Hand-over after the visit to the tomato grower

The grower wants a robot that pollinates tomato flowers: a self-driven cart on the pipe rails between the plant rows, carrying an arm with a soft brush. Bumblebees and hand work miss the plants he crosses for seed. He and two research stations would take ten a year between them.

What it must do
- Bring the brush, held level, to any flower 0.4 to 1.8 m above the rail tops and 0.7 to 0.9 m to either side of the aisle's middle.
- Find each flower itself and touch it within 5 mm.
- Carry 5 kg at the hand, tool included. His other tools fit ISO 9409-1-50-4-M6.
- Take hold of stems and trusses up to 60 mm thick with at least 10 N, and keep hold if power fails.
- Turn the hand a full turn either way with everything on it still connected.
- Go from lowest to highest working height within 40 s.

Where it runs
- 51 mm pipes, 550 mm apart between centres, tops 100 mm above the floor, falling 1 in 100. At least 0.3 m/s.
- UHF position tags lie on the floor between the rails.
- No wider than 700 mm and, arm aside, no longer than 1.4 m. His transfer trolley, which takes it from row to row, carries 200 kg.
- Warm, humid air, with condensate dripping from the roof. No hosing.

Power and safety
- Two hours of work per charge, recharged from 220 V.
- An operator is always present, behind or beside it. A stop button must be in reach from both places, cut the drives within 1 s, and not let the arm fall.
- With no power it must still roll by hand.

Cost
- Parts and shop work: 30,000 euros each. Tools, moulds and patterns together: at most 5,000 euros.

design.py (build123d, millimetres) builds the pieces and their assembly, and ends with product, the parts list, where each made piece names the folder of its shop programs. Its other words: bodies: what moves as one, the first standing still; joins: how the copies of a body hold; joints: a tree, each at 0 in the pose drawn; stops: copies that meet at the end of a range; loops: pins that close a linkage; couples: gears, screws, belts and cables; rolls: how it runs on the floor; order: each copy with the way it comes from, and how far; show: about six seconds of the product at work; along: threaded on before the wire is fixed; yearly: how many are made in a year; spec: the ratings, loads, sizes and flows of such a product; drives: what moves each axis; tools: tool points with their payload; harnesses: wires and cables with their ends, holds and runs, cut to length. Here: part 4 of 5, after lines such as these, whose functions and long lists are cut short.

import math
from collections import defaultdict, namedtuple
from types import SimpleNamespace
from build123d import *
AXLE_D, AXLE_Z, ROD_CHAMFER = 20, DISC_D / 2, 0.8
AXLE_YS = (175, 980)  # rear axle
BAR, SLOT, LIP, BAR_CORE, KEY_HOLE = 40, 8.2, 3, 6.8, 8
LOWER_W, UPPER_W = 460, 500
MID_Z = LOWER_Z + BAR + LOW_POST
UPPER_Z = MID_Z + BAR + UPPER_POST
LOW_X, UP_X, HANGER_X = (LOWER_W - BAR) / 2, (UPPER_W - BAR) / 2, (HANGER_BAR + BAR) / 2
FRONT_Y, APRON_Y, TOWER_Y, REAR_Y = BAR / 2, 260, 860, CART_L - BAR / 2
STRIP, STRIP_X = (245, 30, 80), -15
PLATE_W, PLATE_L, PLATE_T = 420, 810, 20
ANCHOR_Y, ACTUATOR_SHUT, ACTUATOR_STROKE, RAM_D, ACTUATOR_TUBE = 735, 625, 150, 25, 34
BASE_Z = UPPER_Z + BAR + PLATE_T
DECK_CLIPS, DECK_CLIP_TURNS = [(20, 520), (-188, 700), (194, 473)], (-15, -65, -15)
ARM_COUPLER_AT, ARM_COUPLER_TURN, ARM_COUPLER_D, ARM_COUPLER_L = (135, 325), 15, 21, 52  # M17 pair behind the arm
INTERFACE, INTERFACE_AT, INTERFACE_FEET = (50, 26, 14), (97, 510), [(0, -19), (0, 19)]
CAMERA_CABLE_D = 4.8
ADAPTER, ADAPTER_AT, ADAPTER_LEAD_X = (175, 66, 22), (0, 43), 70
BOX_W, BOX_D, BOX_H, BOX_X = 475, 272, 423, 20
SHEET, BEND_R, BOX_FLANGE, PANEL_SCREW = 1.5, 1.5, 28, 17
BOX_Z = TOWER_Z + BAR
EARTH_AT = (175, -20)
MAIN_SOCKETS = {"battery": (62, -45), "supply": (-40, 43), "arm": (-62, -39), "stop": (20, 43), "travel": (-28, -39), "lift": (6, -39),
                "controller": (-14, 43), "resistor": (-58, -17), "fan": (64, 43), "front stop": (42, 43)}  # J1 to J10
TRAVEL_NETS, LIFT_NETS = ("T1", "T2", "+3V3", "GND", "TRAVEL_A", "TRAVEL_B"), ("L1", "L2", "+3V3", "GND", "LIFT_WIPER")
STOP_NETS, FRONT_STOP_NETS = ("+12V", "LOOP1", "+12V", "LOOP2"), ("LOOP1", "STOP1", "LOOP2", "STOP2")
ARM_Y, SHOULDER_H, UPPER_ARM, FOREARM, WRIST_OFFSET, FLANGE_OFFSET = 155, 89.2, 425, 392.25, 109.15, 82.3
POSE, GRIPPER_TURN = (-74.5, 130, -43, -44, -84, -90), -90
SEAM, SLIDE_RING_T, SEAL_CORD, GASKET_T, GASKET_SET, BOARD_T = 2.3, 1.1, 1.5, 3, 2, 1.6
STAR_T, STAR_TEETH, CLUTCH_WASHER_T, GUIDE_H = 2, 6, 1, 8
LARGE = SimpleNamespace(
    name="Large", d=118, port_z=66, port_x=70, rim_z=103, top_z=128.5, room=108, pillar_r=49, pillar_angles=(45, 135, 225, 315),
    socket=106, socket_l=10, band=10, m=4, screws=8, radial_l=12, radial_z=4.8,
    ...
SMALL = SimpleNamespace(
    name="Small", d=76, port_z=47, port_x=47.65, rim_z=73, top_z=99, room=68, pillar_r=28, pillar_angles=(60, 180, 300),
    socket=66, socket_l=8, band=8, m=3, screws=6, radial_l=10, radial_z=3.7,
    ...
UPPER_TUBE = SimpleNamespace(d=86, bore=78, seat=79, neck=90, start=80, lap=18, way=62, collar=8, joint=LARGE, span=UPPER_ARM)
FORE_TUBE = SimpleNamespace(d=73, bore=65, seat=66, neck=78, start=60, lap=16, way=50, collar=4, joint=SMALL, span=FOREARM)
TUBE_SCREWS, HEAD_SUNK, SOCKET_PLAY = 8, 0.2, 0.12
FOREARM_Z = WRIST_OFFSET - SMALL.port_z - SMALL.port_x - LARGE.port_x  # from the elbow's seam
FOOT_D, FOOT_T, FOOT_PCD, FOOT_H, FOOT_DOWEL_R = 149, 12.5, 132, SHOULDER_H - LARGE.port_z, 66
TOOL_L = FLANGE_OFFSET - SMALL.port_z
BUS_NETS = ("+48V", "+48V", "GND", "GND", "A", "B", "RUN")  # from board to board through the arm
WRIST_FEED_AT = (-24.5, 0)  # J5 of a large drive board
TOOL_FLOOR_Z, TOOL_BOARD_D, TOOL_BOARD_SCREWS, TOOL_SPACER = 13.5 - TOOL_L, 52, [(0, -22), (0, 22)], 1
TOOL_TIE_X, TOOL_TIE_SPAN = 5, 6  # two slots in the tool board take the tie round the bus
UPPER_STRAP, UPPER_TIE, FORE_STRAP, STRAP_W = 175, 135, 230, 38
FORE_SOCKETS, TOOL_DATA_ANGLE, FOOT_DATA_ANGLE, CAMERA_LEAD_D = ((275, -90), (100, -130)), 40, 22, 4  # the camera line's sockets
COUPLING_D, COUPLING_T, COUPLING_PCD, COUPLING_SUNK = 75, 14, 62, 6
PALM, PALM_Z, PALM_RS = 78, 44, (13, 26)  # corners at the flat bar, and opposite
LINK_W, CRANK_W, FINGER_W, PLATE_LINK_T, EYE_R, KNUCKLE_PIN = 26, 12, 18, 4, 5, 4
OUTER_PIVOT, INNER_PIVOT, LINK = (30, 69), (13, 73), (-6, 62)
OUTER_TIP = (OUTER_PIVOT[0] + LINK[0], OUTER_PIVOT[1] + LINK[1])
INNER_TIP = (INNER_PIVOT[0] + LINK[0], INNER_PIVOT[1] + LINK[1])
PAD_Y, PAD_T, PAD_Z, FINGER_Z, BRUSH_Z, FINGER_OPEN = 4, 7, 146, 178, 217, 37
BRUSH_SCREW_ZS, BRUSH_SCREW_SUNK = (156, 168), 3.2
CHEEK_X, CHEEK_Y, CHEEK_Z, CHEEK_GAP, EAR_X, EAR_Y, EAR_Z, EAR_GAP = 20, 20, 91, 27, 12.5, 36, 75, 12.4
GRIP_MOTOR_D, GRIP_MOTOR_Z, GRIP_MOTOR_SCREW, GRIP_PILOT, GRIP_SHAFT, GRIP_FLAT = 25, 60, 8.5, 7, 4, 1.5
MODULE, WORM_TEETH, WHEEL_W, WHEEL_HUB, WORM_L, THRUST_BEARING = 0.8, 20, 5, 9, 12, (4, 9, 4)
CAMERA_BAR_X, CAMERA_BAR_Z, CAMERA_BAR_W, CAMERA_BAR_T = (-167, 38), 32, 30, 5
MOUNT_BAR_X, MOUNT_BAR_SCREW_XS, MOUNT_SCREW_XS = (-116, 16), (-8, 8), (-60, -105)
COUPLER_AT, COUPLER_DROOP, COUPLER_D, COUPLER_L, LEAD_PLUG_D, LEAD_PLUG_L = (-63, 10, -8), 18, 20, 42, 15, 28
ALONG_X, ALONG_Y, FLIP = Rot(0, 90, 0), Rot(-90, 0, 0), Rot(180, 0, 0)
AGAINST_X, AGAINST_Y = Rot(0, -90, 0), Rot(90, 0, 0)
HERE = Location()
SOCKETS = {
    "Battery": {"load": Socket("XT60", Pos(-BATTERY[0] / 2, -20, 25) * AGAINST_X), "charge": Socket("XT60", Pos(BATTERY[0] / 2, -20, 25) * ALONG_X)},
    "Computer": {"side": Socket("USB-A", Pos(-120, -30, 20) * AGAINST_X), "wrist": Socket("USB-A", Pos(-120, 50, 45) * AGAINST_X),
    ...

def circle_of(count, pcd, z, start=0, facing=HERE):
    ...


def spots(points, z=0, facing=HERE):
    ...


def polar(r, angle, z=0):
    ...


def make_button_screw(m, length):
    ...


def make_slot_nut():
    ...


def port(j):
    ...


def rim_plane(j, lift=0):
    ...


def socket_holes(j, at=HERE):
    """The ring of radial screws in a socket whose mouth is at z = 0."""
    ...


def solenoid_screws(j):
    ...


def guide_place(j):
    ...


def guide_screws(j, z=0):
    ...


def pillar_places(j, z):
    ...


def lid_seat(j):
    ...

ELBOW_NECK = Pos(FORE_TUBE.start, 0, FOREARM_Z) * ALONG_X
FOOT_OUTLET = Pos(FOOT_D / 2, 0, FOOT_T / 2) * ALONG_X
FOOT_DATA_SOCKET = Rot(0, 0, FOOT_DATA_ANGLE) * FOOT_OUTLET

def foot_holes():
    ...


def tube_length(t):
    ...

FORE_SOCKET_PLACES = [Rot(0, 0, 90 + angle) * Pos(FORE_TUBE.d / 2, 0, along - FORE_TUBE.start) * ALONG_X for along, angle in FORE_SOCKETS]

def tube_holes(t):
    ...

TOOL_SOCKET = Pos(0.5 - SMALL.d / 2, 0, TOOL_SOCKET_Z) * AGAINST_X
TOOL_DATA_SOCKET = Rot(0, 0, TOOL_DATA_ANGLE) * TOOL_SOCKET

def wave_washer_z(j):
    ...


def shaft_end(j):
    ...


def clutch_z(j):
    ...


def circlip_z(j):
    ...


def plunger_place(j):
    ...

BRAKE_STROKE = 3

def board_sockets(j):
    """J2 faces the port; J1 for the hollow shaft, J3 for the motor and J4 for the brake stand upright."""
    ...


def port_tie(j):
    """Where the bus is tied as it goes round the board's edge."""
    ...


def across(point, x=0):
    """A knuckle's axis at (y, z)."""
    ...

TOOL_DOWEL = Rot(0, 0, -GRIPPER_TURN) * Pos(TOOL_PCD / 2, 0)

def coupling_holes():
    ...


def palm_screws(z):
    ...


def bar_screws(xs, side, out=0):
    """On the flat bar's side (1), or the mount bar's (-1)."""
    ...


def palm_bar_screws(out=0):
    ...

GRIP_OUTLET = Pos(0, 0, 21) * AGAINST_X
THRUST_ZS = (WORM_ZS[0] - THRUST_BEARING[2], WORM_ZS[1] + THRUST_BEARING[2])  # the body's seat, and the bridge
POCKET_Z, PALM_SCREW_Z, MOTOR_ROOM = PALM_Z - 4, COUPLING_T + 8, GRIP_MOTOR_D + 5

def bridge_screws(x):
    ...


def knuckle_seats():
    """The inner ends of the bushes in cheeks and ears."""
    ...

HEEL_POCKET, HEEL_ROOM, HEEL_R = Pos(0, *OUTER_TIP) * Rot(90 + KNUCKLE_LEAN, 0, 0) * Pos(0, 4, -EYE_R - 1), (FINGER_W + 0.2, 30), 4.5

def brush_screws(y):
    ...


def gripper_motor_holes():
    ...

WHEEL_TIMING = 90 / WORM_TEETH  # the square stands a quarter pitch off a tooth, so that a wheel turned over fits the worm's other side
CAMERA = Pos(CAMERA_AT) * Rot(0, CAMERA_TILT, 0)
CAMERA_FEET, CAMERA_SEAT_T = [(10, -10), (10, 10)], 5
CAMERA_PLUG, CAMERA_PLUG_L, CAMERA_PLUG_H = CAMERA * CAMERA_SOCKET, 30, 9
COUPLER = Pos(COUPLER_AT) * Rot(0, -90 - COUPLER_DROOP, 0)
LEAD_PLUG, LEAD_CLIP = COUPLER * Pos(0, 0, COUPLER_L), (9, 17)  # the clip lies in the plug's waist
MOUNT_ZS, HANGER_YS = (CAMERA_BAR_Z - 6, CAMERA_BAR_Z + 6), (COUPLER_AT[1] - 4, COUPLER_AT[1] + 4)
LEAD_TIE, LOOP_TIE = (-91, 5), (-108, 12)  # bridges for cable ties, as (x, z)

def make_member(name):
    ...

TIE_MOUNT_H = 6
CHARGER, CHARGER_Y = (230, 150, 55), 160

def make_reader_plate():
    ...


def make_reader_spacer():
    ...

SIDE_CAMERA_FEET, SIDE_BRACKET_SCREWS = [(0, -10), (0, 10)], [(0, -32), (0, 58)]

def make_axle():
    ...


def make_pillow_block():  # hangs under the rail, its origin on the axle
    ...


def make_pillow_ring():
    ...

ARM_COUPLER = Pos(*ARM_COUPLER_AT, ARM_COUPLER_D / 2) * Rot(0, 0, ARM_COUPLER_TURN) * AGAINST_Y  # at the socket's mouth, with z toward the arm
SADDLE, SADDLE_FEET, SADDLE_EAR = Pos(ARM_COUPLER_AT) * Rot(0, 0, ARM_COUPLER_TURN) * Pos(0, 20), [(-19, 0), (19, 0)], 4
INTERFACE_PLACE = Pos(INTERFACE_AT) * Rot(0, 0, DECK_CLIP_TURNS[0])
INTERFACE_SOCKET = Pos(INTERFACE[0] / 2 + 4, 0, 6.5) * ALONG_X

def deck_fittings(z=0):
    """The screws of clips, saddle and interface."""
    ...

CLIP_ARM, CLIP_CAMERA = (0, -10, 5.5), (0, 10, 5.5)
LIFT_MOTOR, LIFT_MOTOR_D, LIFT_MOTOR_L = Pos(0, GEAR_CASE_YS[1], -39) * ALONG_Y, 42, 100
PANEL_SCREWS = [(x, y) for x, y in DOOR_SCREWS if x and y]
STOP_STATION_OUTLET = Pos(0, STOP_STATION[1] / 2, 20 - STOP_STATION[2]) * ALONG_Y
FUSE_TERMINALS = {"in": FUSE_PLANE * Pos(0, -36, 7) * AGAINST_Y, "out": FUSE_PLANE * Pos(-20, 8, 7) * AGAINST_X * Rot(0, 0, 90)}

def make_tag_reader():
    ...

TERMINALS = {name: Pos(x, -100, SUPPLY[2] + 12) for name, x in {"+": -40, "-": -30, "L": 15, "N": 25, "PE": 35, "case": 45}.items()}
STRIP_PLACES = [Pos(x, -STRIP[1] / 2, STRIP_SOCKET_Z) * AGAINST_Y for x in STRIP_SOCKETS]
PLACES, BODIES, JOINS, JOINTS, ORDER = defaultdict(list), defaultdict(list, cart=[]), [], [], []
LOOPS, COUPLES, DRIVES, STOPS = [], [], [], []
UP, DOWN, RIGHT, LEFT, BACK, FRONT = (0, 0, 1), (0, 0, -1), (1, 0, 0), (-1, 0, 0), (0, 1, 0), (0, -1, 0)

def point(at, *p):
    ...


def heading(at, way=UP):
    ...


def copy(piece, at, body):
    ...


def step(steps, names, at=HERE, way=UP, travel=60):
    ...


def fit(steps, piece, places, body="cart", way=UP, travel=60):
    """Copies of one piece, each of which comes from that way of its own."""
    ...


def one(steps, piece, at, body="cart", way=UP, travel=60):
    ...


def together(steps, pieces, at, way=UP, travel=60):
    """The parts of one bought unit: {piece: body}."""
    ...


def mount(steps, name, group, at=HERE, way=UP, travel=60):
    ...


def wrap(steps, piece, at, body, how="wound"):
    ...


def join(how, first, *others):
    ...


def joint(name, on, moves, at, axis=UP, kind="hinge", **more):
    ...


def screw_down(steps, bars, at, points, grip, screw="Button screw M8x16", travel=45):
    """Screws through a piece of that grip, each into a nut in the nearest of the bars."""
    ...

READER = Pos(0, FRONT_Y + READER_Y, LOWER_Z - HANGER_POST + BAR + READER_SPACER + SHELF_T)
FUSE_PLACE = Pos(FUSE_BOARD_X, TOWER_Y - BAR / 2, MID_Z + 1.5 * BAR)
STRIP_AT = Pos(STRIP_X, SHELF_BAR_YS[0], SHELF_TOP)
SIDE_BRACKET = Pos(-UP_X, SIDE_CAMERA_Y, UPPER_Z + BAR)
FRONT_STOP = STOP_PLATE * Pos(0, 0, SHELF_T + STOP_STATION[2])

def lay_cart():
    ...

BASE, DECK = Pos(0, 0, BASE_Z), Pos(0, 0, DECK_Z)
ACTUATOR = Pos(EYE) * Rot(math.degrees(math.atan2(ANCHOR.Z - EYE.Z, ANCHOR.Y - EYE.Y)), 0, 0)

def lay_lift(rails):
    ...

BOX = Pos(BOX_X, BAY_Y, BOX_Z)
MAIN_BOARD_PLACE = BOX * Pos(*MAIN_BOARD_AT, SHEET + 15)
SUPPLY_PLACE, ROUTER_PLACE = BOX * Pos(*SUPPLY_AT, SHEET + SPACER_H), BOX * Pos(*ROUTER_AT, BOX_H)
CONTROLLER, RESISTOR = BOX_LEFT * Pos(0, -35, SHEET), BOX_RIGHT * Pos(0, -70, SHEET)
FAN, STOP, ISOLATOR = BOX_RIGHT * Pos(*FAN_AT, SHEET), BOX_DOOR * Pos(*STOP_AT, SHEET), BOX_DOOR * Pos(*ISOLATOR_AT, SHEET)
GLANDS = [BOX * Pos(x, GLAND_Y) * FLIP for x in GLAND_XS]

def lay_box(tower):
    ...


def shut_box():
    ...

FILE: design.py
def arm_frames():
    spin = [Rot(0, 0, angle) for angle in POSE]
    o1 = FOOT * Pos(0, 0, FOOT_H)
    o2 = o1 * spin[0] * port(LARGE)
    h3 = o2 * spin[1] * Pos(UPPER_ARM, 0) * Rot(0, 0, 180)
    h4 = h3 * spin[2] * Pos(FOREARM, 0, FOREARM_Z + SMALL.port_z) * Rot(0, 180, 0)
    h5 = h4 * spin[3] * port(SMALL).inverse()
    h6 = h5 * spin[4] * port(SMALL).inverse()
    return [o1 * spin[0], o2 * spin[1], h3, h4, h5, h6], [o1, o2, h3 * spin[2], h4 * spin[3], h5 * spin[4], h6 * spin[5]]


FOOT = DECK * Pos(0, ARM_Y)
HOUSINGS, OUTPUTS = arm_frames()
TOOL = OUTPUTS[5] * Pos(0, 0, -TOOL_L) * FLIP * Rot(0, 0, GRIPPER_TURN)
UPPER_NECK = HOUSINGS[1] * Pos(UPPER_TUBE.start, 0, LARGE.port_z) * ALONG_X
FORE_NECK = OUTPUTS[2] * ELBOW_NECK
UPPER_STRAP_AT = UPPER_NECK * Pos(0, 0, UPPER_STRAP - UPPER_TUBE.start) * Rot(0, 0, 20)
FORE_STRAP_AT = FORE_NECK * Pos(0, 0, FORE_STRAP - FORE_TUBE.start) * Rot(0, 0, 90)
LINKS = ("deck", "shoulder link", "upper arm", "forearm", "wrist link 1", "wrist link 2", "tool")
AXES = ("base", "shoulder", "elbow", "wrist 1", "wrist 2", "wrist 3")
SIZES = (LARGE, LARGE, LARGE, SMALL, SMALL, SMALL)
MODULES = []


def lay_joint(k):
    """One joint, built on the bench. The first two carry their housing outboard, the others inboard."""
    j, axis, at, out = SIZES[k], AXES[k], HOUSINGS[k], OUTPUTS[k]
    case, driven = (LINKS[k + 1], LINKS[k]) if k < 2 else (LINKS[k], LINKS[k + 1])
    fast, pin, size, steps = f"{axis} rotor", f"{axis} brake pin", j.name, []
    housing = one(steps, "Shoulder housing" if k == 1 else f"{size} housing", at, case)
    stator, winding = together(steps, {f"{size} stator": case, f"{size} winding": case}, at, DOWN, j.wall_z)
    spindle = []
    shaft = one(spindle, f"{size} rotor shaft", at, fast)
    rotor = one(spindle, f"{size} rotor", at, fast)
    steady = one(spindle, f"{size} tail bush", at * Pos(0, 0, shaft_end(j)), fast)
    rear = together(spindle, {f"{size} bearing inner": fast, f"{size} bearing outer": case}, at * Pos(0, 0, j.wall_z), UP, 25)
    mount(steps, fast, spindle, at, DOWN, j.board_z)
    gear = [copy(f"{size} flexspline", at, case), copy(f"{size} fixed ring", at, case), copy(f"{size} output ring", out, driven),
            copy(f"{size} circular spline", out, driven), copy(f"{size} wave generator", at, fast), copy(f"{size} gear seal", at, case)]
    step(steps, gear, at, DOWN, j.seat_z + 6)
    screw = f"Cap screw M{j.m}x{j.screw_l}"
    fit(steps, screw, [at * p for p in circle_of(j.screws, j.gear_pcd, j.ring_z + 1, 180 / j.screws, FLIP)], case)
    cap = []
    flange = one(cap, f"{size} output flange", out, driven)
    tube = one(cap, f"{size} wire tube", out, driven, DOWN, j.board_z + j.socket_l + 5)
    one(cap, f"{size} wave washer", out * Pos(0, 0, wave_washer_z(j)), driven, UP, j.board_z + 10)
    front = together(steps, {f"{size} bearing inner": fast, f"{size} bearing outer": driven}, at * Pos(0, 0, j.spline_z - j.bearing[2]), DOWN, 12)
    mount(steps, f"{axis} output", cap, at, DOWN, j.board_z + 5)
    fit(steps, screw, [out * p for p in circle_of(j.screws, j.output_pcd, j.m + 0.5 - j.socket_l, 0, FLIP)], driven)
    one(steps, f"{size} slide ring", out, driven, DOWN, 20)
    one(steps, f"{size} seam seal", out * Pos(0, 0, (SEAM - SLIDE_RING_T) / 2), driven, DOWN, 20)
    one(steps, f"{size} clutch spring", at * Pos(0, 0, clutch_z(j)), fast)
    one(steps, f"{size} clutch washer", at * Pos(0, 0, clutch_z(j)), fast)
    one(steps, f"{size} brake star", at * Pos(0, 0, j.star_z), fast)  # it slips between its washers in a hard stop
    one(steps, f"{size} clutch washer", at * Pos(0, 0, j.star_z + STAR_T), fast)
    join("clamp", one(steps, f"{size} circlip", at * Pos(0, 0, circlip_z(j)), fast), shaft)
    join("glue", shaft, rotor, one(steps, f"{size} code disc", at, fast))
    join("glue", tube, one(steps, f"{size} output magnet", out, driven))
    join("glue", housing, stator)
    join("press", flange, tube)
    join("press", shaft, gear[4], rear[0], front[0], steady)  # the outer rings slide into their seats
    coil, plunger = copy(f"{size} brake solenoid", at, case), copy(f"{size} brake pin", at * plunger_place(j), pin)
    brake = [{"put": [coil, plunger]}]
    one(brake, f"{size} brake guide", at * guide_place(j), case, LEFT, 15)
    mount(steps, f"{axis} brake unit", brake, at)
    fit(steps, j.guide.screw, [at * guide_place(j) * p for p in guide_screws(j, GUIDE_H)], case)
    fit(steps, "Cap screw M2x5", [at * p * Pos(0, 0, 1.5) for p in solenoid_screws(j)], case)
    fit(steps, "Short pillar", [at * p for p in pillar_places(j, j.floor_z)], case)
    board = one(steps, f"{size} drive board", at * Pos(0, 0, j.board_z), case)
    fit(steps, "Long pillar" if j is LARGE else "Short pillar", [at * p for p in pillar_places(j, j.board_z + BOARD_T)], case)
    bridge = one(steps, f"{size} wire bridge", at, case)

    joint(axis, LINKS[k], LINKS[k + 1], at, UP if k < 2 else DOWN, range=[-360, 360])
    joint(fast, case, fast, at, DOWN)
    joint(f"{axis} brake", case, pin, at * plunger_place(j), UP, "slide", range=[0, BRAKE_STROKE], holds_by=[coil, plunger])
    STOPS.extend({"joint": f"{axis} brake", "at": end, "between": [plunger, coil]} for end in (0, BRAKE_STROKE))
    # The flexspline stands still, so a reducer of 100 gives 101.
    COUPLES.append({"follows": fast, "drive": axis, "ratio": 101, "between": [gear[4], gear[3]], "unit": True})
    # Rated: the gears' permissible average torque (their catalogue ratings at 2000 rpm are 67 and 7.8). Peak: within their repeated peak.
    rated, peak = (108, 150) if j is LARGE else (11, 28)
    DRIVES.append({"joint": axis, "by": [stator, rotor], "rated": rated, "peak": peak, "speed": 180, "brake": True})
    MODULES.append(SimpleNamespace(j=j, axis=axis, at=at, out=out, body=case, housing=housing, flange=flange, winding=winding, coil=coil, board=board, bridge=bridge))
    return steps


def ring_screws(steps, j, at, body, band=True):
    places = [p * Pos(0, 0, -HEAD_SUNK) for p in socket_holes(j, at).places]
    fit(steps, f"Sunk screw M{j.m}x{j.radial_l}", places, body, travel=j.radial_l + 6)
    if band:
        wrap(steps, f"{j.name} band", at, body, "opened")  # a closed band, parked on the link and rolled over the screws


def lay_tube(steps, piece, t, neck, body):
    own, end = [], neck * Pos(0, 0, tube_length(t) + t.collar)
    bonded = one(own, piece, neck, body), one(own, piece + " end", end, body)
    join("glue", *bonded)
    join("press", one(own, "Tube dowel", neck * tube_holes(t)[1].places[0] * Pos(0, 0, -8), body), *bonded)
    if t is FORE_TUBE:
        join("press", bonded[0], *fit(own, "Data socket", [neck * at for at in FORE_SOCKET_PLACES], body, travel=15))
    mount(steps, piece.lower(), own, neck, UP, 30)
    fit(steps, "Sunk screw M4x12", [neck * p * Pos(0, 0, -HEAD_SUNK) for p in tube_holes(t)[0].places], body, travel=15)


def lay_arm():
    steps = []
    mount(steps, "base joint", lay_joint(0))
    mount(steps, "shoulder joint", lay_joint(1), HOUSINGS[1], UP, 30)
    ring_screws(steps, LARGE, OUTPUTS[1], LINKS[1])
    lay_tube(steps, "Upper tube", UPPER_TUBE, UPPER_NECK, LINKS[2])
    mount(steps, "elbow joint", lay_joint(2), HOUSINGS[2], LEFT, 30)
    ring_screws(steps, LARGE, HOUSINGS[2] * port(LARGE), LINKS[2], False)
    one(steps, "Elbow", OUTPUTS[2], LINKS[3], DOWN, 30)
    ring_screws(steps, LARGE, OUTPUTS[2], LINKS[3])
    lay_tube(steps, "Forearm tube", FORE_TUBE, FORE_NECK, LINKS[3])
    for k in (3, 4, 5):
        mount(steps, f"{AXES[k]} joint", lay_joint(k), HOUSINGS[k], LEFT, 20)
        ring_screws(steps, SMALL, HOUSINGS[k] * port(SMALL), LINKS[k])
    cap = []
    join("press", one(cap, "Tool flange", OUTPUTS[5], "tool"), one(cap, "Tool socket", OUTPUTS[5] * TOOL_SOCKET, "tool", travel=15),
         one(cap, "Data socket", OUTPUTS[5] * TOOL_DATA_SOCKET, "tool", travel=15))
    floor = OUTPUTS[5] * Pos(0, 0, TOOL_FLOOR_Z)
    fit(cap, "Tool spacer", [floor * p for p in spots(TOOL_BOARD_SCREWS)], "tool")
    one(cap, "Tool board", floor * Pos(0, 0, TOOL_SPACER), "tool")
    fit(cap, "Cap screw M3x8", [floor * p for p in spots(TOOL_BOARD_SCREWS, TOOL_SPACER + BOARD_T)], "tool")
    mount(steps, "tool flange", cap, TOOL, UP, 20)
    ring_screws(steps, SMALL, OUTPUTS[5], "tool")
    join("press", one(ORDER, "Foot", FOOT, "deck"), one(ORDER, "Cable sleeve", FOOT * FOOT_OUTLET, "deck", travel=20),
         one(ORDER, "Data socket", FOOT * FOOT_DATA_SOCKET, "deck", travel=15))
    fit(ORDER, "Cap screw M8x30", [FOOT * p for p in foot_holes()[0].places], "deck")
    # The base joint's short lead is led out of the open foot as the arm comes down, and then gets its plug.
    # For service the arm is unplugged and comes off with its foot; turning the base uncovers all four bolts.
    mount(ORDER, "arm", steps)
    ring_screws(ORDER, LARGE, OUTPUTS[0], "deck")
    join("press", "Arm socket-1", one(ORDER, "Arm plug", DECK * ARM_COUPLER, "deck", travel=15))  # its ring locks it
    for m in MODULES:
        one(ORDER, f"{m.j.name} gasket", m.at * rim_plane(m.j).location, m.body, (0.4, 0, 1))
        one(ORDER, f"{m.j.name} lid", m.at, m.body, travel=45)
        fit(ORDER, "Cap screw M3x8", [m.at * p for p in pillar_places(m.j, lid_seat(m.j) + 3)], m.body, travel=25)

def lay_gripper():
    join("press", one(ORDER, "Tool dowel", TOOL * TOOL_DOWEL * Pos(0, 0, -5), "tool"), "Tool flange-1")
    one(ORDER, "Coupling", TOOL, "tool")
    fit(ORDER, "Cap screw M6x16", [TOOL * p * Pos(0, 0, -COUPLING_SUNK) for p in coupling_holes()[0].places], "tool")
    steps = []
    body = one(steps, "Gripper body", TOOL, "tool")
    motor, shaft = together(steps, {"Gripper motor": "tool", "Gripper motor shaft": "worm"}, TOOL, DOWN, 80)
    fit(steps, "Cap screw M3x8", [TOOL * p * Pos(0, 0, 3) for p in gripper_motor_holes().places], "tool")
    thrust = {"Thrust seat": "tool", "Thrust race": "worm"}
    together(steps, thrust, TOOL * Pos(0, 0, THRUST_ZS[0]))
    worm = one(steps, "Worm", TOOL * Pos(0, 0, INNER_PIVOT[1]), "worm")
    together(steps, thrust, TOOL * Pos(0, 0, THRUST_ZS[1]) * FLIP, DOWN)
    one(steps, "Worm bridge", TOOL, "tool")
    fit(steps, "Button screw M3x12", [TOOL * p for p in bridge_screws(CHEEK_X)], "tool")
    joint("worm", "tool", "worm", TOOL, DOWN)
    for n, side in ((1, TOOL), (2, TOOL * Rot(0, 0, 180))):
        inner, outer, tip, own = f"inner knuckle {n}", f"outer knuckle {n}", f"finger {n}", []
        wheel = copy("Worm wheel", side * across(INNER_PIVOT) * (HERE if n == 1 else FLIP) * Rot(0, 0, -WHEEL_TIMING), inner)
        steps.append({"put": [wheel], "path": [heading(side, (0, 4, 0)), heading(side, (0, 0, 40))]})
        one(own, "Finger", side, tip)
        if n == 2:
            holder = one(own, "Brush holder", side, tip, FRONT, 15)
            fit(own, "Cap screw M3x8", [side * p for p in brush_screws(BRUSH_SCREW_SUNK - PAD_Y)], tip, travel=20)
            join("glue", holder, one(own, "Brush", side, tip, travel=15))
        link = one(own, "Outer link", side, outer, heading(HEEL_POCKET, DOWN), 30)
        join("press", link, one(own, "Finger pin", side * across(OUTER_TIP, -LINK_W / 2), outer, travel=30))
        plates = fit(own, "Inner link", [side * Pos(x * (FINGER_W + PLATE_LINK_T + 0.4) / 2, 0) for x in (-1, 1)], inner, DOWN, 30)
        join("press", one(own, "Finger pin", side * across(INNER_TIP, -LINK_W / 2), inner, travel=30), *plates)
        mount(steps, tip, own, TOOL, UP, 40)
        one(steps, "Knuckle shaft", side * across(INNER_PIVOT), inner, travel=45)
        join("press", one(steps, "Knuckle pin", side * across(OUTER_PIVOT, -CRANK_W), outer, travel=45), link)
        join("press", body, *fit(steps, "Knuckle bush", [side * p for p in knuckle_seats()], "tool", travel=20))
        joint("grip" if n == 1 else inner, "tool", inner, side * across(INNER_PIVOT), DOWN, **({"range": [0, FINGER_OPEN]} if n == 1 else {}))
        joint(outer, "tool", outer, side * across(OUTER_PIVOT), DOWN)
        joint(tip, inner, tip, side * across(INNER_TIP))
        LOOPS.append({"between": [tip, outer], "at": point(side * across(OUTER_TIP)), "axis": heading(side, RIGHT)})
        COUPLES.append({"follows": "worm", "drive": "grip", "ratio": WORM_TEETH, "between": [worm, wheel]} if n == 1 else
                       {"follows": inner, "drive": "worm", "ratio": 1 / WORM_TEETH, "between": [wheel, worm]})
    DRIVES.append({"joint": "grip", "by": [motor, shaft], "rated": 2, "peak": 4, "speed": 45, "brake": True})  # 0.25 N m x 20 x 0.4; no brake, the worm locks
    join("press", body, one(steps, "Gripper grommet", TOOL * GRIP_OUTLET * Pos(0, 0, PALM / 2), "tool", travel=15))
    join("glue", body, one(steps, "Palm gasket", TOOL * Pos(0, 0, COUPLING_T + GASKET_SET - GASKET_T), "tool", DOWN, 15))
    mount(ORDER, "gripper", steps, TOOL, UP, 20)
    fit(ORDER, "Cap screw M4x16", [TOOL * p for p in palm_screws(PALM_SCREW_Z)], "tool")

    head = []
    base = one(head, "Camera mount", TOOL, "tool")
    join("press", base, *fit(head, "Insert", [TOOL * p for p in bar_screws(MOUNT_SCREW_XS, -1)], "tool"))  # knurled and melted in
    one(head, "Wrist camera", TOOL * CAMERA, "tool")
    fit(head, "Cap screw M3x8", [TOOL * CAMERA * p for p in spots(CAMERA_FEET, -CAMERA_SEAT_T, FLIP)], "tool", travel=100)
    join("snap", base, one(head, "Lead plug", TOOL * LEAD_PLUG, "tool", LEFT, 25))
    one(head, "Gripper coupler", TOOL * COUPLER, "tool", DOWN, 12)
    one(head, "Camera plug", TOOL * CAMERA_PLUG, "tool", travel=15)
    one(head, "Mount bar", TOOL * bar_screws([0], -1)[0], "tool")
    fit(head, "Button screw M4x12", [TOOL * p for p in bar_screws(MOUNT_SCREW_XS, -1, CAMERA_BAR_T)], "tool")
    mount(ORDER, "wrist camera", head, TOOL, FRONT, 30)
    one(ORDER, "Camera bar", TOOL * bar_screws([0], 1)[0], "tool")
    fit(ORDER, "Button screw M4x12", [TOOL * p for p in palm_bar_screws(CAMERA_BAR_T)], "tool")
    # The straps close with hook and loop
    join("tie", "Upper tube-1", wrap(ORDER, "Upper strap", UPPER_STRAP_AT, LINKS[2]),
         wrap(ORDER, "Arm tie", UPPER_NECK * Pos(0, 0, UPPER_TIE - UPPER_TUBE.start), LINKS[2]))
    join("tie", "Forearm tube-1", wrap(ORDER, "Forearm strap", FORE_STRAP_AT, LINKS[3]))
    ORDER[-1]["put"].append(copy("Buckle", FORE_STRAP_AT * Rot(0, 0, 70), LINKS[3]))


CLIP_PLACES = [DECK * Pos(at) * Rot(0, 0, angle) for at, angle in zip(DECK_CLIPS, DECK_CLIP_TURNS)]
GAP_FACE, POST_FACE, RAIL_FACE_X = Pos(0, TOWER_Y - BAR / 2, BAR / 2), Pos(-UPPER_W / 2, TOWER_Y), UPPER_W / 2 - 2 * BAR
TIE_MOUNTS = {  # the slot runs along a place's y
    "arm": ("Tower post-1", POST_FACE * Pos(0, 0, 620) * AGAINST_X * Rot(0, 0, 90)),
    **{f"coil {k}": ("Tower post-1", Pos(-UP_X, TOWER_Y + BAR / 2, z) * ALONG_Y) for k, z in enumerate((556, 578))},
    "wrist camera": ("Tower post-1", POST_FACE * Pos(0, 0, 665) * AGAINST_X * Rot(0, 0, 90)),
    **{name: ("Long rail-3", Pos(-RAIL_FACE_X, y, UPPER_Z + BAR / 2) * ALONG_X) for name, y in (("travel", 842), ("lift", 820), ("battery", 868))},
    **{name: ("Long rail-4", Pos(RAIL_FACE_X, y, UPPER_Z + BAR / 2) * AGAINST_X) for name, y in (("front stop", 824), ("computer", 846))},
    "axle": ("Wide bar-2", GAP_FACE * Pos(-150, 0, MID_Z) * AGAINST_Y * Rot(0, 0, 90)),
    **{f"mains {k}": ("Long rail-4", Pos(UP_X, y, UPPER_Z + BAR)) for k, y in enumerate((110, 420, 720))},
    **{f"side camera {k}": ("Long rail-3", Pos(-UP_X, y, UPPER_Z + BAR)) for k, y in enumerate((400, 720))},
    **{f"front stop {k}": ("Long rail-4", Pos(UP_X - BAR, y, UPPER_Z) * FLIP) for k, y in enumerate((330, 680))},
}


def lay_robot():
    rails, tower, side_camera = lay_cart()
    lay_box(tower)
    for bar, at in TIE_MOUNTS.values():
        join("snap", one(ORDER, "Tie mount", at, travel=15), bar)
    lay_lift(rails)
    mount(ORDER, "side camera", side_camera)
    screw_down(ORDER, rails, SIDE_BRACKET, SIDE_BRACKET_SCREWS, 5, travel=100)
    fit(ORDER, "Deck clip", CLIP_PLACES, "deck")
    for piece, at in (("Arm socket", ARM_COUPLER), ("Socket saddle", SADDLE), ("Camera interface", INTERFACE_PLACE)):
        one(ORDER, piece, DECK * at, "deck")
    fit(ORDER, "Button screw M4x10", [DECK * at for at in deck_fittings(SADDLE_EAR)], "deck")
    lay_arm()
    lay_gripper()
    shut_box()


lay_robot()


# 220 V, 4.5 A: power station > strip > charger, computer's adapter, two plug adapters, and the arm supply, whose earth goes on to the box.
# 48 V, 12.5 A: arm supply > main board J2 > two soft-start breakers of 11.8 A in series > J3 > arm cable > M17 pair on the deck > arm lead
#   > base, shoulder and elbow boards > the elbow's 4 A fuse (J5) > three wrist boards > tool board, which makes the gripper's 24 V.
#   The bus has two wires for each pole (one beyond wrist 2), RS-485, and RUN, without which no brake pin lifts and the tool has no supply.
#   RS-485 is a twisted pair all the way, screened from J3 to the foot, biased on the main board, and ended with 120 ohm there and on
#   the tool board. The gripper has a line of its own, behind the tool board's processor.
#   Each drive board runs its motor (J3) and brake solenoid (J4, 12 V), and reads the rotor's code disc and the output's magnet.
#   The main board's chopper dumps braking energy into the resistor (J8).
# 24 V, 12 A, travel and lift in turn: charger > fuse board > battery > isolator on the door > main board J1 > 10 A fuse > two breakers of 9.4 A in series
#   > bridges for travel (J5, with its encoder) and lift (J6, with its potentiometer); a 2 A fuse feeds the logic, the arm controller (J7) and the fan (J9).
# Stop: the buttons on the door (J4) and at the front (J10) lie in series in both channels. Each channel holds one breaker of each pair on,
#   and RUN needs both. RUN goes 0.35 s after any contact opens, and power after 0.5 s.
# 19 V, 6 A: adapter > computer, which feeds the side camera and the interface on the deck over USB, and reaches arm controller and router
#   over Ethernet. From the interface one twisted pair (100BASE-T1 with 24 V, 0.1 A) goes to the wrist camera: deck lead > foot > hollow shafts of
#   base, shoulder and elbow > forearm lead > hollow shafts of the wrists > tool flange > camera lead.
# 12 V, 1 A each: plug adapters > tag reader, and router, which feeds the modem.

HARNESSES = []
COIL_R = 75
FREE_LENGTHS = {
    **{f"{m.axis.capitalize()} motor": [85 if m.j is LARGE else 65] for m in MODULES},
    **{f"{m.axis.capitalize()} brake": [60 if m.j is LARGE else 50] for m in MODULES},
    "Tool socket": [18], "Gripper": [24, 46], "Tool lead": [115, 280],
    "Arm cable": [285, 230, 450, 590, 920, 310, 185], "Travel motor": [205, 290, 180, 225], "Lift motor": [205, 320, 515, 320],
    "Battery": [490, 325, 245], "Isolator": [480], "Front stop": [285, 355, 205, 365, 110],
    "Arm supply": [350], "Controller": [155], "Resistor": [485], "Fan": [405], "Stop button": [500], "Earth": [175],
    "Strip": [275], "Charger mains": [370], "Charger": [290, 205, 300], "Charge lead": [305], "Adapter mains": [300],
    "Computer supply": [185, 470, 125, 230, 185],
    "Tag reader": [460], "Router supply": [575, 515, 550, 200, 335, 275, 220], "Box mains": [540, 320, 310, 350, 280],
    "Side camera": [200, 330, 275], "Arm network": [120, 255], "Router network": [335, 325, 250, 190], "Modem": [250],
    "Camera extension": [52, 295, 860, 440], "Deck lead": [150, 540, 45], "Forearm lead": [460, 345], "Wrist camera": [175, 115],
}


def end(on, by, at, **more):
    return {"on": on, "by": by, "at": point(at), "out": heading(at), "row": heading(at, RIGHT), **more}


def plugged(piece, socket):
    kind, at = SOCKETS[piece][socket]
    return end(f"{piece}-1", kind, PLACES[piece][0] * at, keyed="label")


def on_board(board, number, **more):
    return {"board": board, "ref": f"J{number}", "fitted_in_place": True, "keyed": "label and length", **more}


def on_main(name):
    return on_board("Main board-1", list(MAIN_SOCKETS).index(name) + 1)


def mains_plug(name, on, at, below):
    return end(on, "mould", at * Pos(0, -below, 19) * Rot(35, 0, 0), drawn=name)


def tie(on, at, along, **more):
    return {"tie": on, "at": at, "along": along, **more}


def mounted(name, way, d):
    """A tie through the mount of that name, round a cable of that diameter."""
    return tie(f"Tie mount-{list(TIE_MOUNTS).index(name) + 1}", point(TIE_MOUNTS[name][1], 0, 0, TIE_MOUNT_H + d / 2), way)


def tape(on, at, along):
    return {"by": "tape", "on": on, "at": at, "along": along}


def held(by, at, along=UP):
    return {"by": by, "at": point(at), "along": heading(at, along)}


def harness(name, *way, wires=(), cable=None, cover=None, **more):
    """One run from end a to end b, through holds and past points; the wires go pin to pin."""
    holds, lengths = {}, iter(FREE_LENGTHS[name])
    run = ["a", next(lengths)]
    for item in way[1:-1]:
        if isinstance(item, dict):
            holds[key := f"h{len(holds) + 1}"] = item
            run += [key, next(lengths)]
        else:
            run.append(list(item))
    run.append("b")
    HARNESSES.append({"name": name, "ends": {"a": way[0], "b": way[-1]}, "holds": holds, "runs": [{"via": run, "cover": cover} if cover else run], **more,
                      "wires": pin_to_pin("a", "b", wires), "cables": [{**cable, "from": "a", "to": "b"}] if cable else []})


def pin_to_pin(first, second, wires):
    return [[net, f"{first}.{k}", f"{second}.{k}", *rest] for k, (net, *rest) in enumerate(wires, 1)]


def cored(kind, d, *cores, pins=range(1, 9)):
    return {"kind": kind, "d": d, "cores": [[net, str(k), str(k), *rest] for k, (net, *rest) in zip(pins, cores)]}


def pair(plus, minus, size, amps):
    return [(plus, f"{size} red".strip(), amps), (minus, f"{size} black".strip(), amps)]


def signals(nets, size=""):
    return [(net, f"{size} {colour}".strip(), 0.05) for net, colour in zip(nets, ("white", "blue", "yellow", "green"))]


def bus(size, amps, rail="+48V", data="AWG26 PTFE flex"):
    """Two wires share each pole's current."""
    plus, minus = pair(rail, "GND", size, amps / 2)
    return [plus, plus, minus, minus, *signals(BUS_NETS[4:], size and data)]


def branch(size, amps, data=("GRIP_A", "GRIP_B")):
    return pair("+24V", "GND", size, amps) + signals(data, size)


def wire_joints():
    for m in MODULES:
        j, name = m.j, m.axis.capitalize()
        lead, motor = Rot(0, 0, j.motor_lead) * Pos(j.lead_r, 0) * Rot(0, 0, 90), board_sockets(j)[2]
        crest = j.board_z + (27 if j is LARGE else 19)
        x, y, _ = polar(j.lead_r + 1, j.motor_lead)
        harness(f"{name} motor", end(m.winding, "lead", m.at * lead * Pos(0, 0, j.stack_z + j.stack + j.winding), pitch=j.lead_hole / 4),
                point(m.at, x, y, crest - 10), point(m.at, (x + motor[0]) / 2, (y + motor[1]) / 2, crest), on_board(m.board, 3), after=m.board,
                wires=[(net, f"AWG{16 if j is LARGE else 24} silicone {colour}", 9.5 if j is LARGE else 2) for net, colour in zip("UVW", ("red", "white", "black"))])
        back = Rot(0, 0, j.brake_angle) * Pos(j.solenoid_r + 0.75 * j.solenoid[0], j.solenoid[1] / 2, j.floor_z + 5) * ALONG_Y
        r = j.board / 2 - 3
        harness(f"{name} brake", end(m.coil, "lead", m.at * back, pitch=1.3), point(m.at, *polar(r, j.brake_lead, j.board_z - 2)),
                point(m.at, *polar(r, j.brake_lead, j.board_z + 9)), point(m.at, *polar(r - 6, j.brake_lead, j.board_z + 17)),
                on_board(m.board, 4), wires=pair("+12V", "BRAKE", "AWG26 silicone", 0.2), after=m.board)
    socket = OUTPUTS[5] * TOOL_SOCKET
    harness("Tool socket", on_board("Tool board-1", 2), end("Tool socket-1", "lead", socket * Pos(0, 0, -8) * FLIP, pitch=1.25),
            wires=branch("AWG28 silicone", 0.5), after="Tool board-1")
    lead = cored("4x0.14 cable", 4, *branch("", 0.5))
    harness("Gripper", end("Gripper motor-1", "lead", TOOL * GRIP_OUTLET * Pos(0, 0, GRIP_MOTOR_D / 2 - 0.3)), held("Gripper grommet-1", PLACES["Gripper grommet"][0] * Pos(0, 0, -3)),
            end("Gripper coupler-1", "solder", TOOL * COUPLER * FLIP, pitch=1.2), cable=lead)
    harness("Tool lead", end("Gripper coupler-1", "M12 8", TOOL * LEAD_PLUG * Pos(0, 0, LEAD_PLUG_L), drawn="Lead plug-1"),
            *[point(TOOL, *p) for p in ((-150, 14, -28), (-152, 16, -8), (-130, 20, -4))],
            tie("Camera mount-1", point(TOOL, LEAD_TIE[0], HANGER_YS[1] + 2.1, LEAD_TIE[1]), heading(TOOL, RIGHT)),
            *[point(TOOL, *p) for p in ((-66, 16, 8), (-68, -2, 12), (-110, -2, 16), (-138, -12, 12), (-125, -30, -8), (-75, -50, -14))],
            end("Tool socket-1", "M8 8", socket * Pos(0, 0, 4), exit=heading(TOOL, LEFT)),
            cable=cored("4x0.14 cable", 4, *branch("", 0.5), pins=(5, 8, 1, 2)))


def gland(k):
    return held(f"Gland-{k + 1}", GLANDS[k] * Pos(0, 0, 7))


def out_of_box(name, k):
    """From a plug of the main board, in an arch, down through a gland."""
    plug, hole = Vector(point(MAIN_BOARD_PLACE, *MAIN_SOCKETS[name], 0)), GLANDS[k].position
    return on_main(name), ((plug.X + hole.X) / 2, (plug.Y + hole.Y) / 2, BOX_Z + 90), point(GLANDS[k], 0, 0, -40), gland(k)


def down_the_gap(name, k, d):
    """From the main board through a gland to a tie between lift base and tower."""
    foot = mounted(name, DOWN, d)
    return *out_of_box(name, k), point(GLANDS[k], 0, 0, 60), point(Pos(foot["at"]), 0, 0, 70), foot


def over_deck(seat, way):
    return [held(f"Deck clip-{k + 1}", at * Pos(seat), way) for k, at in enumerate(CLIP_PLACES[:2])]


def spare_turn(k):
    """One turn of the arm's spare cable, coiled behind the left tower post."""
    foot = mounted(f"coil {k}", LEFT, 7.1)
    ring = [point(Pos(foot["at"]) * Pos(0, 0, COIL_R) * Rot(0, angle, 0), COIL_R, 0, 0) for angle in range(0, 360, 45)]
    return *ring[:2], foot, *ring[3:]


HYBRID = "7x0.5 screened robot cable, hybrid: A and B are a twisted pair of 120 ohm in a screen of their own"
HYBRID_CORES = bus("", 10.2)[:4] + signals(BUS_NETS[4:], "0.14 mm2")


def wire_drives():
    harness("Arm cable", *out_of_box("arm", 1), *spare_turn(0), *spare_turn(1), (-160, 862, 610), (-195, 810, 610), (-250, 805, 620), mounted("arm", BACK, 7.1),
            (-275, 980, 590), (-290, 1080, 660), (-295, 1060, 820), (-280, 930, 935), (-245, 800, 978), *over_deck(CLIP_ARM, RIGHT)[::-1],
            point(DECK, 60, 480, 4), point(DECK, 105, 425, 8), end("Arm socket-1", "mould", DECK * ARM_COUPLER * Pos(0, 0, -ARM_COUPLER_L) * FLIP),
            cable=cored(HYBRID, 7.1, *HYBRID_CORES, ("GND", "drain 0.14 mm2", 0)), after="Socket saddle-1")
    motor = Pos(-35, AXLE_YS[1] - 150, AXLE_Z + 40) * AGAINST_X
    harness("Travel motor", *down_the_gap("travel", 2, 6.7), (-154, 832, 385), mounted("axle", DOWN, 6.7), (-125, 832, 200),
            end("Travel motor-1", "lead", motor), cable=cored("6x0.5 cable", 6.7, *pair("T1", "T2", "", 5), *signals(TRAVEL_NETS[2:])), after="@lift")
    harness("Lift motor", *down_the_gap("lift", 3, 7), (-140, 795, 405), (-95, 720, 385), (-60, 665, 450), (-45, 650, 540),
            tie("Lift actuator-1", point(ACTUATOR, -ACTUATOR_TUBE / 2 - 3.6, 480, 0), heading(ACTUATOR, FRONT)), point(ACTUATOR, -18, 320, -20),
            end("Lift motor-1", "lead", ACTUATOR * LIFT_MOTOR * Pos(-8, 0, LIFT_MOTOR_L)),
            cable=cored("5x0.75 robot cable", 7, *pair("L1", "L2", "", 4), *signals(LIFT_NETS[2:])), after="@lift")
    harness("Battery", isolator_poles(1), point(BOX, -95, 10, 330), point(BOX, -120, -60, 200), point(GLANDS[4], 0, 0, -50), *down_the_gap("battery", 4, 7)[3:],
            (-185, 890, 425), (-230, 935, 415), (-215, 978, 422), plugged("Battery", "load"), cable=cored("2x1.5 cable", 7, *pair("BAT", "GND", "", 9)), after="@lift")
    harness("Front stop", *down_the_gap("front stop", 6, 6.5), (163, 808, 430), (180, 755, 435), *[mounted(f"front stop {k}", FRONT, 6.5) for k in (1, 0)],
            end("Stop station-1", "lead", FRONT_STOP * STOP_STATION_OUTLET * Pos(0, 0, 15)), cable=cored("4x0.2 PUR cable", 6.5, *signals(FRONT_STOP_NETS)), after="@lift")


def isolator_poles(side):
    """Its two terminals from the battery (1), or to the board (-1)."""
    return end("Isolator-1", "screw", ISOLATOR * Pos(0, 4.5 * side, -45) * FLIP, pitch=8)


def wire_box():
    def inside(name, socket, points, far, **leads):
        harness(name, on_main(socket), *[point(BOX, *p) for p in points], far, after="Vent filter-1", **leads)

    inside("Arm supply", "supply", [(-145, 80, 70), (-50, 45, 70), (25, -80, 85)],
           end("Arm supply-1", "ferrule", SUPPLY_PLACE * TERMINALS["+"] * Pos(5, 0) * Rot(0, 0, 180), pitch=10), wires=pair("+48V_IN", "GND", "AWG16", 11.8)[::-1])
    inside("Controller", "controller", [(-140, 70, 60), (-200, 58, 85)], plugged("Arm controller", "bus"), wires=branch("AWG22", 0.7, "AB"))
    inside("Resistor", "resistor", [(-150, 35, 95), (0, 60, 100), (190, 60, 85)], end("Brake resistor-1", "lead", RESISTOR * Pos(-60, -20, 10) * AGAINST_Y),
           cable=cored("2x0.75 silicone cable", 5.6, *pair("DUMP", "+48V", "", 2)))
    inside("Fan", "fan", [(-40, 88, 70), (100, 80, 150), (200, 40, 215)], end("Fan-1", "lead", FAN * Pos(-25, -40, 15) * AGAINST_Y),
           cable=cored("2x0.2 cable", 4, *pair("+24V", "GND", "", 0.1)))
    inside("Stop button", "stop", [(-90, 85, 90), (-60, -40, 230), (0, 10, 355)], end("Stop body-1", "screw", STOP * Pos(0, 0, -45) * FLIP, pitch=5),
           cable=cored("4x0.2 cable", 4.6, *signals(STOP_NETS)))  # with slack for taking the door off
    inside("Isolator", "battery", [(-60, 0, 90), (-150, -20, 200), (-125, 30, 330)], isolator_poles(-1), cable=cored("2x1.5 cable", 7, *pair("BAT", "GND", "", 9)))
    harness("Earth", end("Arm supply-1", "ferrule", SUPPLY_PLACE * TERMINALS["case"]), point(BOX, 145, -100, 85), point(BOX, 170, -75, 20),
            {**end(f"Button screw M5x10-{len(PANEL_SCREWS) + 1}", "ring M5", BOX * Pos(*EARTH_AT, SHEET) * AGAINST_Y), "row": UP}, wires=[("PE", "1.0 mm2 green-yellow")], after="Vent filter-1")


def fused(side):
    return end("Fuse board-1", "screw", FUSE_PLACE * FUSE_TERMINALS[side], pitch=9.5)


def wire_mains():
    names = ("Round plug-2", "Small plug-1", "Plug adapter-1", "Plug adapter-2", "Round plug-3")
    plugs = [mains_plug(name, "Mains strip-1", STRIP_AT * at, below) for name, at, below in zip(names, STRIP_PLACES, (17, 10, 17, 17, 17))]
    live, earth = [("L", "brown", 2), ("N", "blue", 2)], ("PE", "green-yellow", 0)
    mid, edge, box_side = MID_Z + BAR, UPPER_W / 2, BOX_X + BOX_W / 2
    harness("Strip", mains_plug("Round plug-1", "Power station-1", PLACES["Round plug"][0], 17), (200, 220, 350), (185, 100, 360), (150, 66, 365),
            end("Mains strip-1", "lead", STRIP_AT * Pos(STRIP[0] / 2, 0, 28) * ALONG_X), cable=cored("3x0.75 white cable", 5.7, *live, earth))
    charger, charge = PLACES["Charger"][0], cored("2x1.5 cable", 7, *pair("BAT", "GND", "", 10))
    harness("Charger mains", plugs[0], (-120, -8, 322), (-140, -5, 275), (-160, 60, 245), (-160, 105, 235),
            end("Charger-1", "lead", charger * Pos(-CHARGER[0] / 2, -20, 25) * AGAINST_X), cable=cored("2x0.75 cable", 5.6, *live))
    harness("Charger", end("Charger-1", "lead", charger * Pos(90, CHARGER[1] / 2, 25) * ALONG_Y), (150, 350, 265),
            *[tie("Middle rail-2", (UP_X, y, MID_Z - 4), BACK) for y in (460, 660)], (180, 770, 270), (105, 808, 285), fused("in"), cable=charge)
    harness("Charge lead", fused("out"), (110, 880, 392), (190, 900, 395), (240, 945, 412), (222, 980, 422), plugged("Battery", "charge"), cable=charge)
    adapter = PLACES["Adapter"][0]
    harness("Adapter mains", plugs[1], (-72, -10, 342), (-60, -45, 375), (-25, -48, 470), (-8, -28, 525),
            end("Adapter-1", "lead", adapter * Pos(-5, -ADAPTER[1] / 2, 11) * AGAINST_Y), cable=cored("2x0.5 cable", 5, *live))
    harness("Computer supply", end("Adapter-1", "lead", adapter * Pos(ADAPTER_LEAD_X, ADAPTER[1] / 2, 4) * ALONG_Y), tape("Lift base-1", (70, 255, BASE_Z + 2.5), BACK),
            (90, 330, 500), (150, 420, 470), (190, 510, 390), *[tie("Middle rail-2", (UP_X - BAR / 2 - 3, y, mid - 10), BACK) for y in (610, 730)], (175, 812, 385),
            mounted("computer", UP, 5), (168, 870, 550), (185, 918, 545), plugged("Computer", "power"),
            cable=cored("2x0.75 cable", 5, *pair("+19V", "GND", "", 4.7)))
    harness("Tag reader", plugs[2], (-35, -8, 330), (-35, -15, 270), (10, 20, 228), (100, 65, 225), (138, 95, 205), (130, 90, 150),
            end("Tag reader-1", "lead", READER * Pos(70, 10, 10) * ALONG_X), cable=cored("2x0.25 white cable", 3.5, *pair("+12V", "GND", "", 0.2)))
    roof = BOX_Z + BOX_H
    harness("Router supply", plugs[3], (25, -8, 320), (90, -12, 260), (160, -14, 290), (175, 10, 350), (205, 110, 342),
            *[tie("Middle rail-2", (UP_X, y, mid + 2), BACK) for y in (260, 760)], (265, 860, 350), (265, 1060, 400), tie("Tower post-4", (edge + 2, REAR_Y, 600), UP),
            *[tape("Box right side-1", (box_side + 2, 1085, z), UP) for z in (BOX_Z + 50, roof - 50)], (245, 1080, roof + 18),
            tape("Box roof-1", (60, 1075, roof + 2), LEFT), (-50, 1060, roof + 8), plugged("Router", "power"),
            cable=cored("2x0.25 cable", 3.5, *pair("+12V", "GND", "", 0.5)))
    harness("Box mains", plugs[4], (70, -16, 322), (150, -24, 265), (230, -24, 320), (262, -14, 440), (245, 0, 510),
            *[mounted(f"mains {k}", BACK, 6.5) for k in range(3)], (195, 850, 550), (212, 900, 640), {**gland(5), "along": UP},
            point(BOX, 195, -75, 90), point(BOX, 150, -85, 135), point(BOX, 108, -98, 105), end("Arm supply-1", "ferrule", SUPPLY_PLACE * TERMINALS["N"], pitch=10),
            cable=cored("3x1.0 cable", 6.5, *live, earth), after="@lift")


CAMERA_PAIR = [("CAM_P", "white", 0.1), ("CAM_N", "blue", 0.1)]
FLANGE_DATA, WRIST_DATA, ELBOW_DATA, FOOT_DATA = 3, 1, 2, 4  # copies of the data socket


def data_plug(copy_number, **more):
    return end(f"Data socket-{copy_number}", "M8 2", PLACES["Data socket"][copy_number - 1] * Pos(0, 0, 4), **more)


def data_tail(copy_number, by="lead"):
    """A socket's inner end. That at the wrist comes with its pair; the others are soldered."""
    name = f"Data socket-{copy_number}"
    return end(name, by, PLACES["Data socket"][copy_number - 1] * Pos(0, 0, -8) * FLIP, pitch=1.6, **({"after": name} if by == "solder" else {}))

def wire_arm():
    """One loom from the M17 plug to the tool, tied on both sides of every joint. The bus is plugged from board to board, and the camera's
    twisted pair runs past the boards. It crosses each joint on its axis, so that all six keep their whole turns."""
    outlet, flange, over_board = FOOT * FOOT_OUTLET, OUTPUTS[5], TOOL_FLOOR_Z + TOOL_SPACER + BOARD_T + 2.8
    ends = {"lead": end("Arm socket-1", "M17 8", DECK * ARM_COUPLER * Pos(0, 0, ARM_COUPLER_L), drawn="Arm plug-1", fitted_in_place=True, after="Arm plug-1"),
            "strip": {"by": "strip", "on": "Foot-1", "at": point(outlet, 0, 0, -30), "along": heading(outlet, DOWN)},
            "tool": on_board("Tool board-1", 1, after="Tool board-1"), "foot": data_tail(FOOT_DATA, "solder"), "elbow": data_tail(ELBOW_DATA, "solder"),
            "wrist": data_tail(WRIST_DATA), "flange": data_tail(FLANGE_DATA, "solder")}
    holds = {"sleeve": held("Cable sleeve-1", outlet * Pos(0, 0, 12), DOWN),
             "foot_fork": {"at": point(outlet, 0, 0, -42), "along": heading(outlet, DOWN)},
             "elbow_fork": {"at": point(FORE_NECK, 0, 0, 50), "along": heading(FORE_NECK)},
             "tool_tie": tie("Tool board-1", point(flange, TOOL_TIE_X, 0, over_board), heading(flange, RIGHT), after="Tool board-1")}
    runs, down, out = [], {}, {}

    def twisted(*via):
        return {"via": list(via), "cover": "twisted"}

    for k, m in enumerate(MODULES, 1):
        j, (x, _, z), here = m.j, port_tie(m.j), lambda *p: point(m.at, *p)
        # The base and the wrists leave the bench with one side plugged and tied; the rest is threaded and pinned as the next joint goes on.
        own, following = (f"@{AXES[min(n, 5)]} joint" for n in (k - 1, k))
        at_shaft, at_port = {1: m.bridge, 2: own}.get(k, following), {1: following, 2: following, 3: own}.get(k, m.bridge)
        number, (u, v) = (5, WRIST_FEED_AT) if k == 3 else (1, j.sockets[0])
        ends.update({f"top{k}": on_board(m.board, number, after=at_shaft), f"side{k}": on_board(m.board, 2, after=at_port if j is LARGE else m.board)})
        holds.update({f"shaft{k}": tie(m.bridge, here(0, 0, j.tie_z), heading(m.at, DOWN), after=at_shaft),
                      f"port{k}": tie(m.bridge, here(x, 0, z), heading(m.at, DOWN), after=at_port)})
        arch, edge, past = (50 if k == 3 else 44, 17, 80) if j is LARGE else (34, 12, 58)
        runs += [[f"top{k}", arch, *[here(share * u, share * v, j.tie_z + rise) for share, rise in ((0.9, 5), (0.5, 9), (0.12, 6.5))], f"shaft{k}"],
                 [f"side{k}", edge, here(x - 2, 0, j.board_z + 3), f"port{k}"],
                 twisted(f"port{k}", past, here(x, -2, j.board_z + 6), here(0.7 * x, -2, j.tie_z - 2), here(0.35 * x, 0, j.tie_z + 6), here(4, 0, j.tie_z + 7), f"shaft{k}")]
        down[k] = [here(0, 0, j.board_z), here(0, 0, -j.socket_l)]
        out[k] = [here(x + beyond, 0, j.port_z + up) for beyond, up in ((0.5, 10), (4, 3), (10, 0))]
    runs += [["lead", 185, point(DECK, 162, 205, 5), point(DECK, 148, 168, 5), "sleeve", 42, "strip", 12.2, "foot_fork", 168, point(FOOT, 10, 0, 4), *down[1][::-1], "shaft1"],
             ["port1", 160, *out[1], *down[2][::-1], "shaft2"], {"via": ["port2", 375, *out[2], *out[3][::-1], "port3"], "cover": "ties"},
             ["shaft3", 260, *down[3], point(OUTPUTS[2], 10, 0, FOREARM_Z + 14), point(FORE_NECK), "elbow_fork"],
             {"via": ["elbow_fork", 285, *out[4][::-1], "port4"], "cover": "ties"},
             *[[f"shaft{k}", 120, *down[k], *out[k + 1][::-1], f"port{k + 1}"] for k in (4, 5)],
             ["shaft6", 110, *down[6], point(flange, 0, 0, over_board + 2.5), "tool_tie", 5.7, "tool"],
             twisted("foot", 45, point(FOOT * FOOT_DATA_SOCKET, 0, 0, -28), point(FOOT, 42, 6, 6), "foot_fork"), twisted("elbow_fork", 40, "elbow"),
             twisted("wrist", 120, point(FORE_NECK, 10, 0, FORE_SOCKETS[0][0] - 45), *out[4][::-1], "port4"),
             twisted("tool_tie", 50, *[point(flange, *p, over_board + 3) for p in ((10, -5), (4, -12), (-10, -12))], "flange")]
    wires = []
    for first, second, size, amps in (("strip", "top1", 20, 10.2), ("side1", "top2", 20, 10.2), ("side2", "side3", 20, 10.2), ("top3", "side4", 24, 3.6),
                                      ("top4", "side5", 26, 2.5), ("top5", "side6", 26, 1.4), ("top6", "tool", 28, 0.3)):
        rail, single = "+48V_WRISTS>+48V" if first == "top3" else "+48V", amps < 2  # under 2 A, one contact carries a pole
        link = pin_to_pin(first, second, bus(f"AWG{size} PTFE flex", 2 * amps if single else amps, rail, f"AWG{max(size, 24)} PTFE flex"))
        wires += [link[0], link[2], *link[4:]] if single else link
    for first, second in (("foot", "elbow"), ("wrist", "flange")):
        wires += pin_to_pin(first, second, [(net, f"AWG26 PTFE flex {colour}", amps) for net, colour, amps in CAMERA_PAIR])
    HARNESSES.append({"name": "Arm loom", "after": "@arm", "ends": ends, "holds": holds, "runs": runs, "wires": wires,
                      "cables": [{**cored(HYBRID, 7.1, *HYBRID_CORES), "from": "lead", "to": "strip"}]})


def wire_camera():
    """Outside the arm each of the camera's leads stays on one link"""
    kind = "2x0.14 PUR data cable, a twisted pair of 100 ohm"
    lead, r = cored(kind, CAMERA_LEAD_D, *CAMERA_PAIR), CAMERA_LEAD_D / 2 + 0.1
    harness("Wrist camera", end("Wrist camera-1", "M8 2", TOOL * CAMERA_PLUG * Pos(-CAMERA_PLUG_L, 0, CAMERA_PLUG_H) * AGAINST_X, drawn="Camera plug-1"),
            *[point(TOOL, *p) for p in ((-125, 24, 69), (-158, 10, 57), (-160, 2, 34), (-132, 2, 31))],
            tie("Camera mount-1", point(TOOL, LOOP_TIE[0], HANGER_YS[0] - r, LOOP_TIE[1]), heading(TOOL * Rot(0, 60, 0), RIGHT)),
            *[point(TOOL, *p) for p in ((-98, -6, -14), (-84, -12, -30), (-64, -20, -24))], data_plug(FLANGE_DATA, exit=heading(TOOL, polar(1, 140))), cable=lead)
    harness("Forearm lead", data_plug(WRIST_DATA, exit=DOWN), (15, 205, 1270), (-12, 200, 1205), (8, 190, 1160), (62, 185, 1185), (88, 195, 1240), (70, 185, 1285),
            held("Forearm strap-1", FORE_STRAP_AT * Pos(FORE_TUBE.d / 2 + 3, 0), DOWN), (140, 170, 1285), (165, 160, 1255), (205, 152, 1285), (235, 158, 1345),
            (232, 182, 1385), data_plug(ELBOW_DATA, exit=heading(FORE_NECK * FORE_SOCKET_PLACES[1], FRONT)), cable=lead)
    harness("Deck lead", data_plug(FOOT_DATA), point(DECK, 150, 212, 20), point(DECK, 190, 215, 36), point(DECK, 212, 215, 18),
            tape("Deck-1", point(DECK, (PLATE_W + CAMERA_CABLE_D) / 2, 215, -PLATE_T / 2), DOWN),
            (215, 222, 860), (222, 270, 790), (232, 360, 785), (242, 430, 850), (238, 460, 955), held("Deck clip-3", CLIP_PLACES[2] * Pos(CLIP_CAMERA), LEFT),
            end("Camera interface-1", "M8 2", DECK * INTERFACE_PLACE * INTERFACE_SOCKET), cable=cored(kind, CAMERA_CABLE_D, *CAMERA_PAIR))


def wire_data():
    usb, net = {"kind": "black USB cable", "d": 4.5, "amps": 0.7}, {"kind": "Cat6 white", "d": 5.5}
    roof, box_side = BOX_Z + BOX_H, BOX_X + BOX_W / 2
    harness("Side camera", plugged("Side camera", "usb"), (-255, 290, 545), *[mounted(f"side camera {k}", BACK, 4.5) for k in range(2)],
            (-192, 850, 520), (-185, 925, 528), plugged("Computer", "side"), cable=usb)
    harness("Arm network", {**plugged("Arm controller", "net"), "fitted_in_place": True}, gland(0), (-185, 930, 640), (-195, 980, 575), plugged("Computer", "arm"),
            cable={**net, "d": 6.5}, after="@lift")
    harness("Router network", plugged("Computer", "router"), (230, 1020, 570), (262, 1045, 680),
            *[tape("Box right side-1", (box_side + 3, 1055, z), UP) for z in (BOX_Z + 50, roof - 60)], (235, 1055, roof + 28),
            tape("Box roof-1", (100, 1050, roof + 3), LEFT), (0, 1040, roof + 10), plugged("Router", "net"), cable=net)
    harness("Modem", plugged("Modem", "usb"), *[point(ROUTER_PLACE, *p) for p in ((-72, 45, 46), (-35, 70, 68), (10, 85, 78), (36, 100, 45))],
            plugged("Router", "modem"), cable={**usb, "d": 3.5})
    harness("Camera extension", end("Camera interface-1", "mould", DECK * INTERFACE_PLACE * Pos(-INTERFACE[0] / 2, 0, INTERFACE[2] / 2) * AGAINST_X),
            *over_deck(CLIP_CAMERA, LEFT), (-232, 810, 978), (-262, 930, 940), (-275, 1050, 840), (-272, 1070, 700), (-263, 980, 645),
            mounted("wrist camera", FRONT, CAMERA_CABLE_D), (-245, 810, 668), (-197, 818, 672), (-195, 890, 650), (-225, 960, 600), (-200, 1025, 560),
            plugged("Computer", "wrist"), cable={**usb, "d": CAMERA_CABLE_D, "kind": "black USB robot cable of the interface, AWG20 power pair"})


for wire in (wire_joints, wire_arm, wire_camera, wire_drives, wire_box, wire_mains, wire_data):
    wire()


def placed(piece, places):
    return [at * piece for at in places]


if __name__ == "__main__":
    assembly = Compound(children=[
        *placed(make_member("Long rail"), PLACES["Long rail"]),  # Long rail
        *placed(make_member("Lower bar"), PLACES["Lower bar"]),  # Lower bar
        *placed(make_button_screw(8, 16), PLACES["Button screw M8x16"]),  # Button screw M8x16
        *placed(make_member("Hanger bar"), PLACES["Hanger bar"]),  # Hanger bar
        *placed(make_member("Hanger post"), PLACES["Hanger post"]),  # Hanger post
        *placed(make_reader_spacer(), PLACES["Reader spacer"]),  # Reader spacer
        *placed(make_reader_plate(), PLACES["Reader plate"]),  # Reader plate
        *placed(make_tag_reader(), PLACES["Tag reader"]),  # Tag reader
        *placed(make_button_screw(4, 10), PLACES["Button screw M4x10"]),  # Button screw M4x10
        *placed(make_slot_nut(), PLACES["Slot nut"]),  # Slot nut
        *placed(make_button_screw(8, 30), PLACES["Button screw M8x30"]),  # Button screw M8x30
        *placed(make_axle(), PLACES["Axle"]),  # Axle
        *placed(make_pillow_block(), PLACES["Pillow block"]),  # Pillow block
        *placed(make_pillow_ring(), PLACES["Pillow ring"]),  # Pillow ring
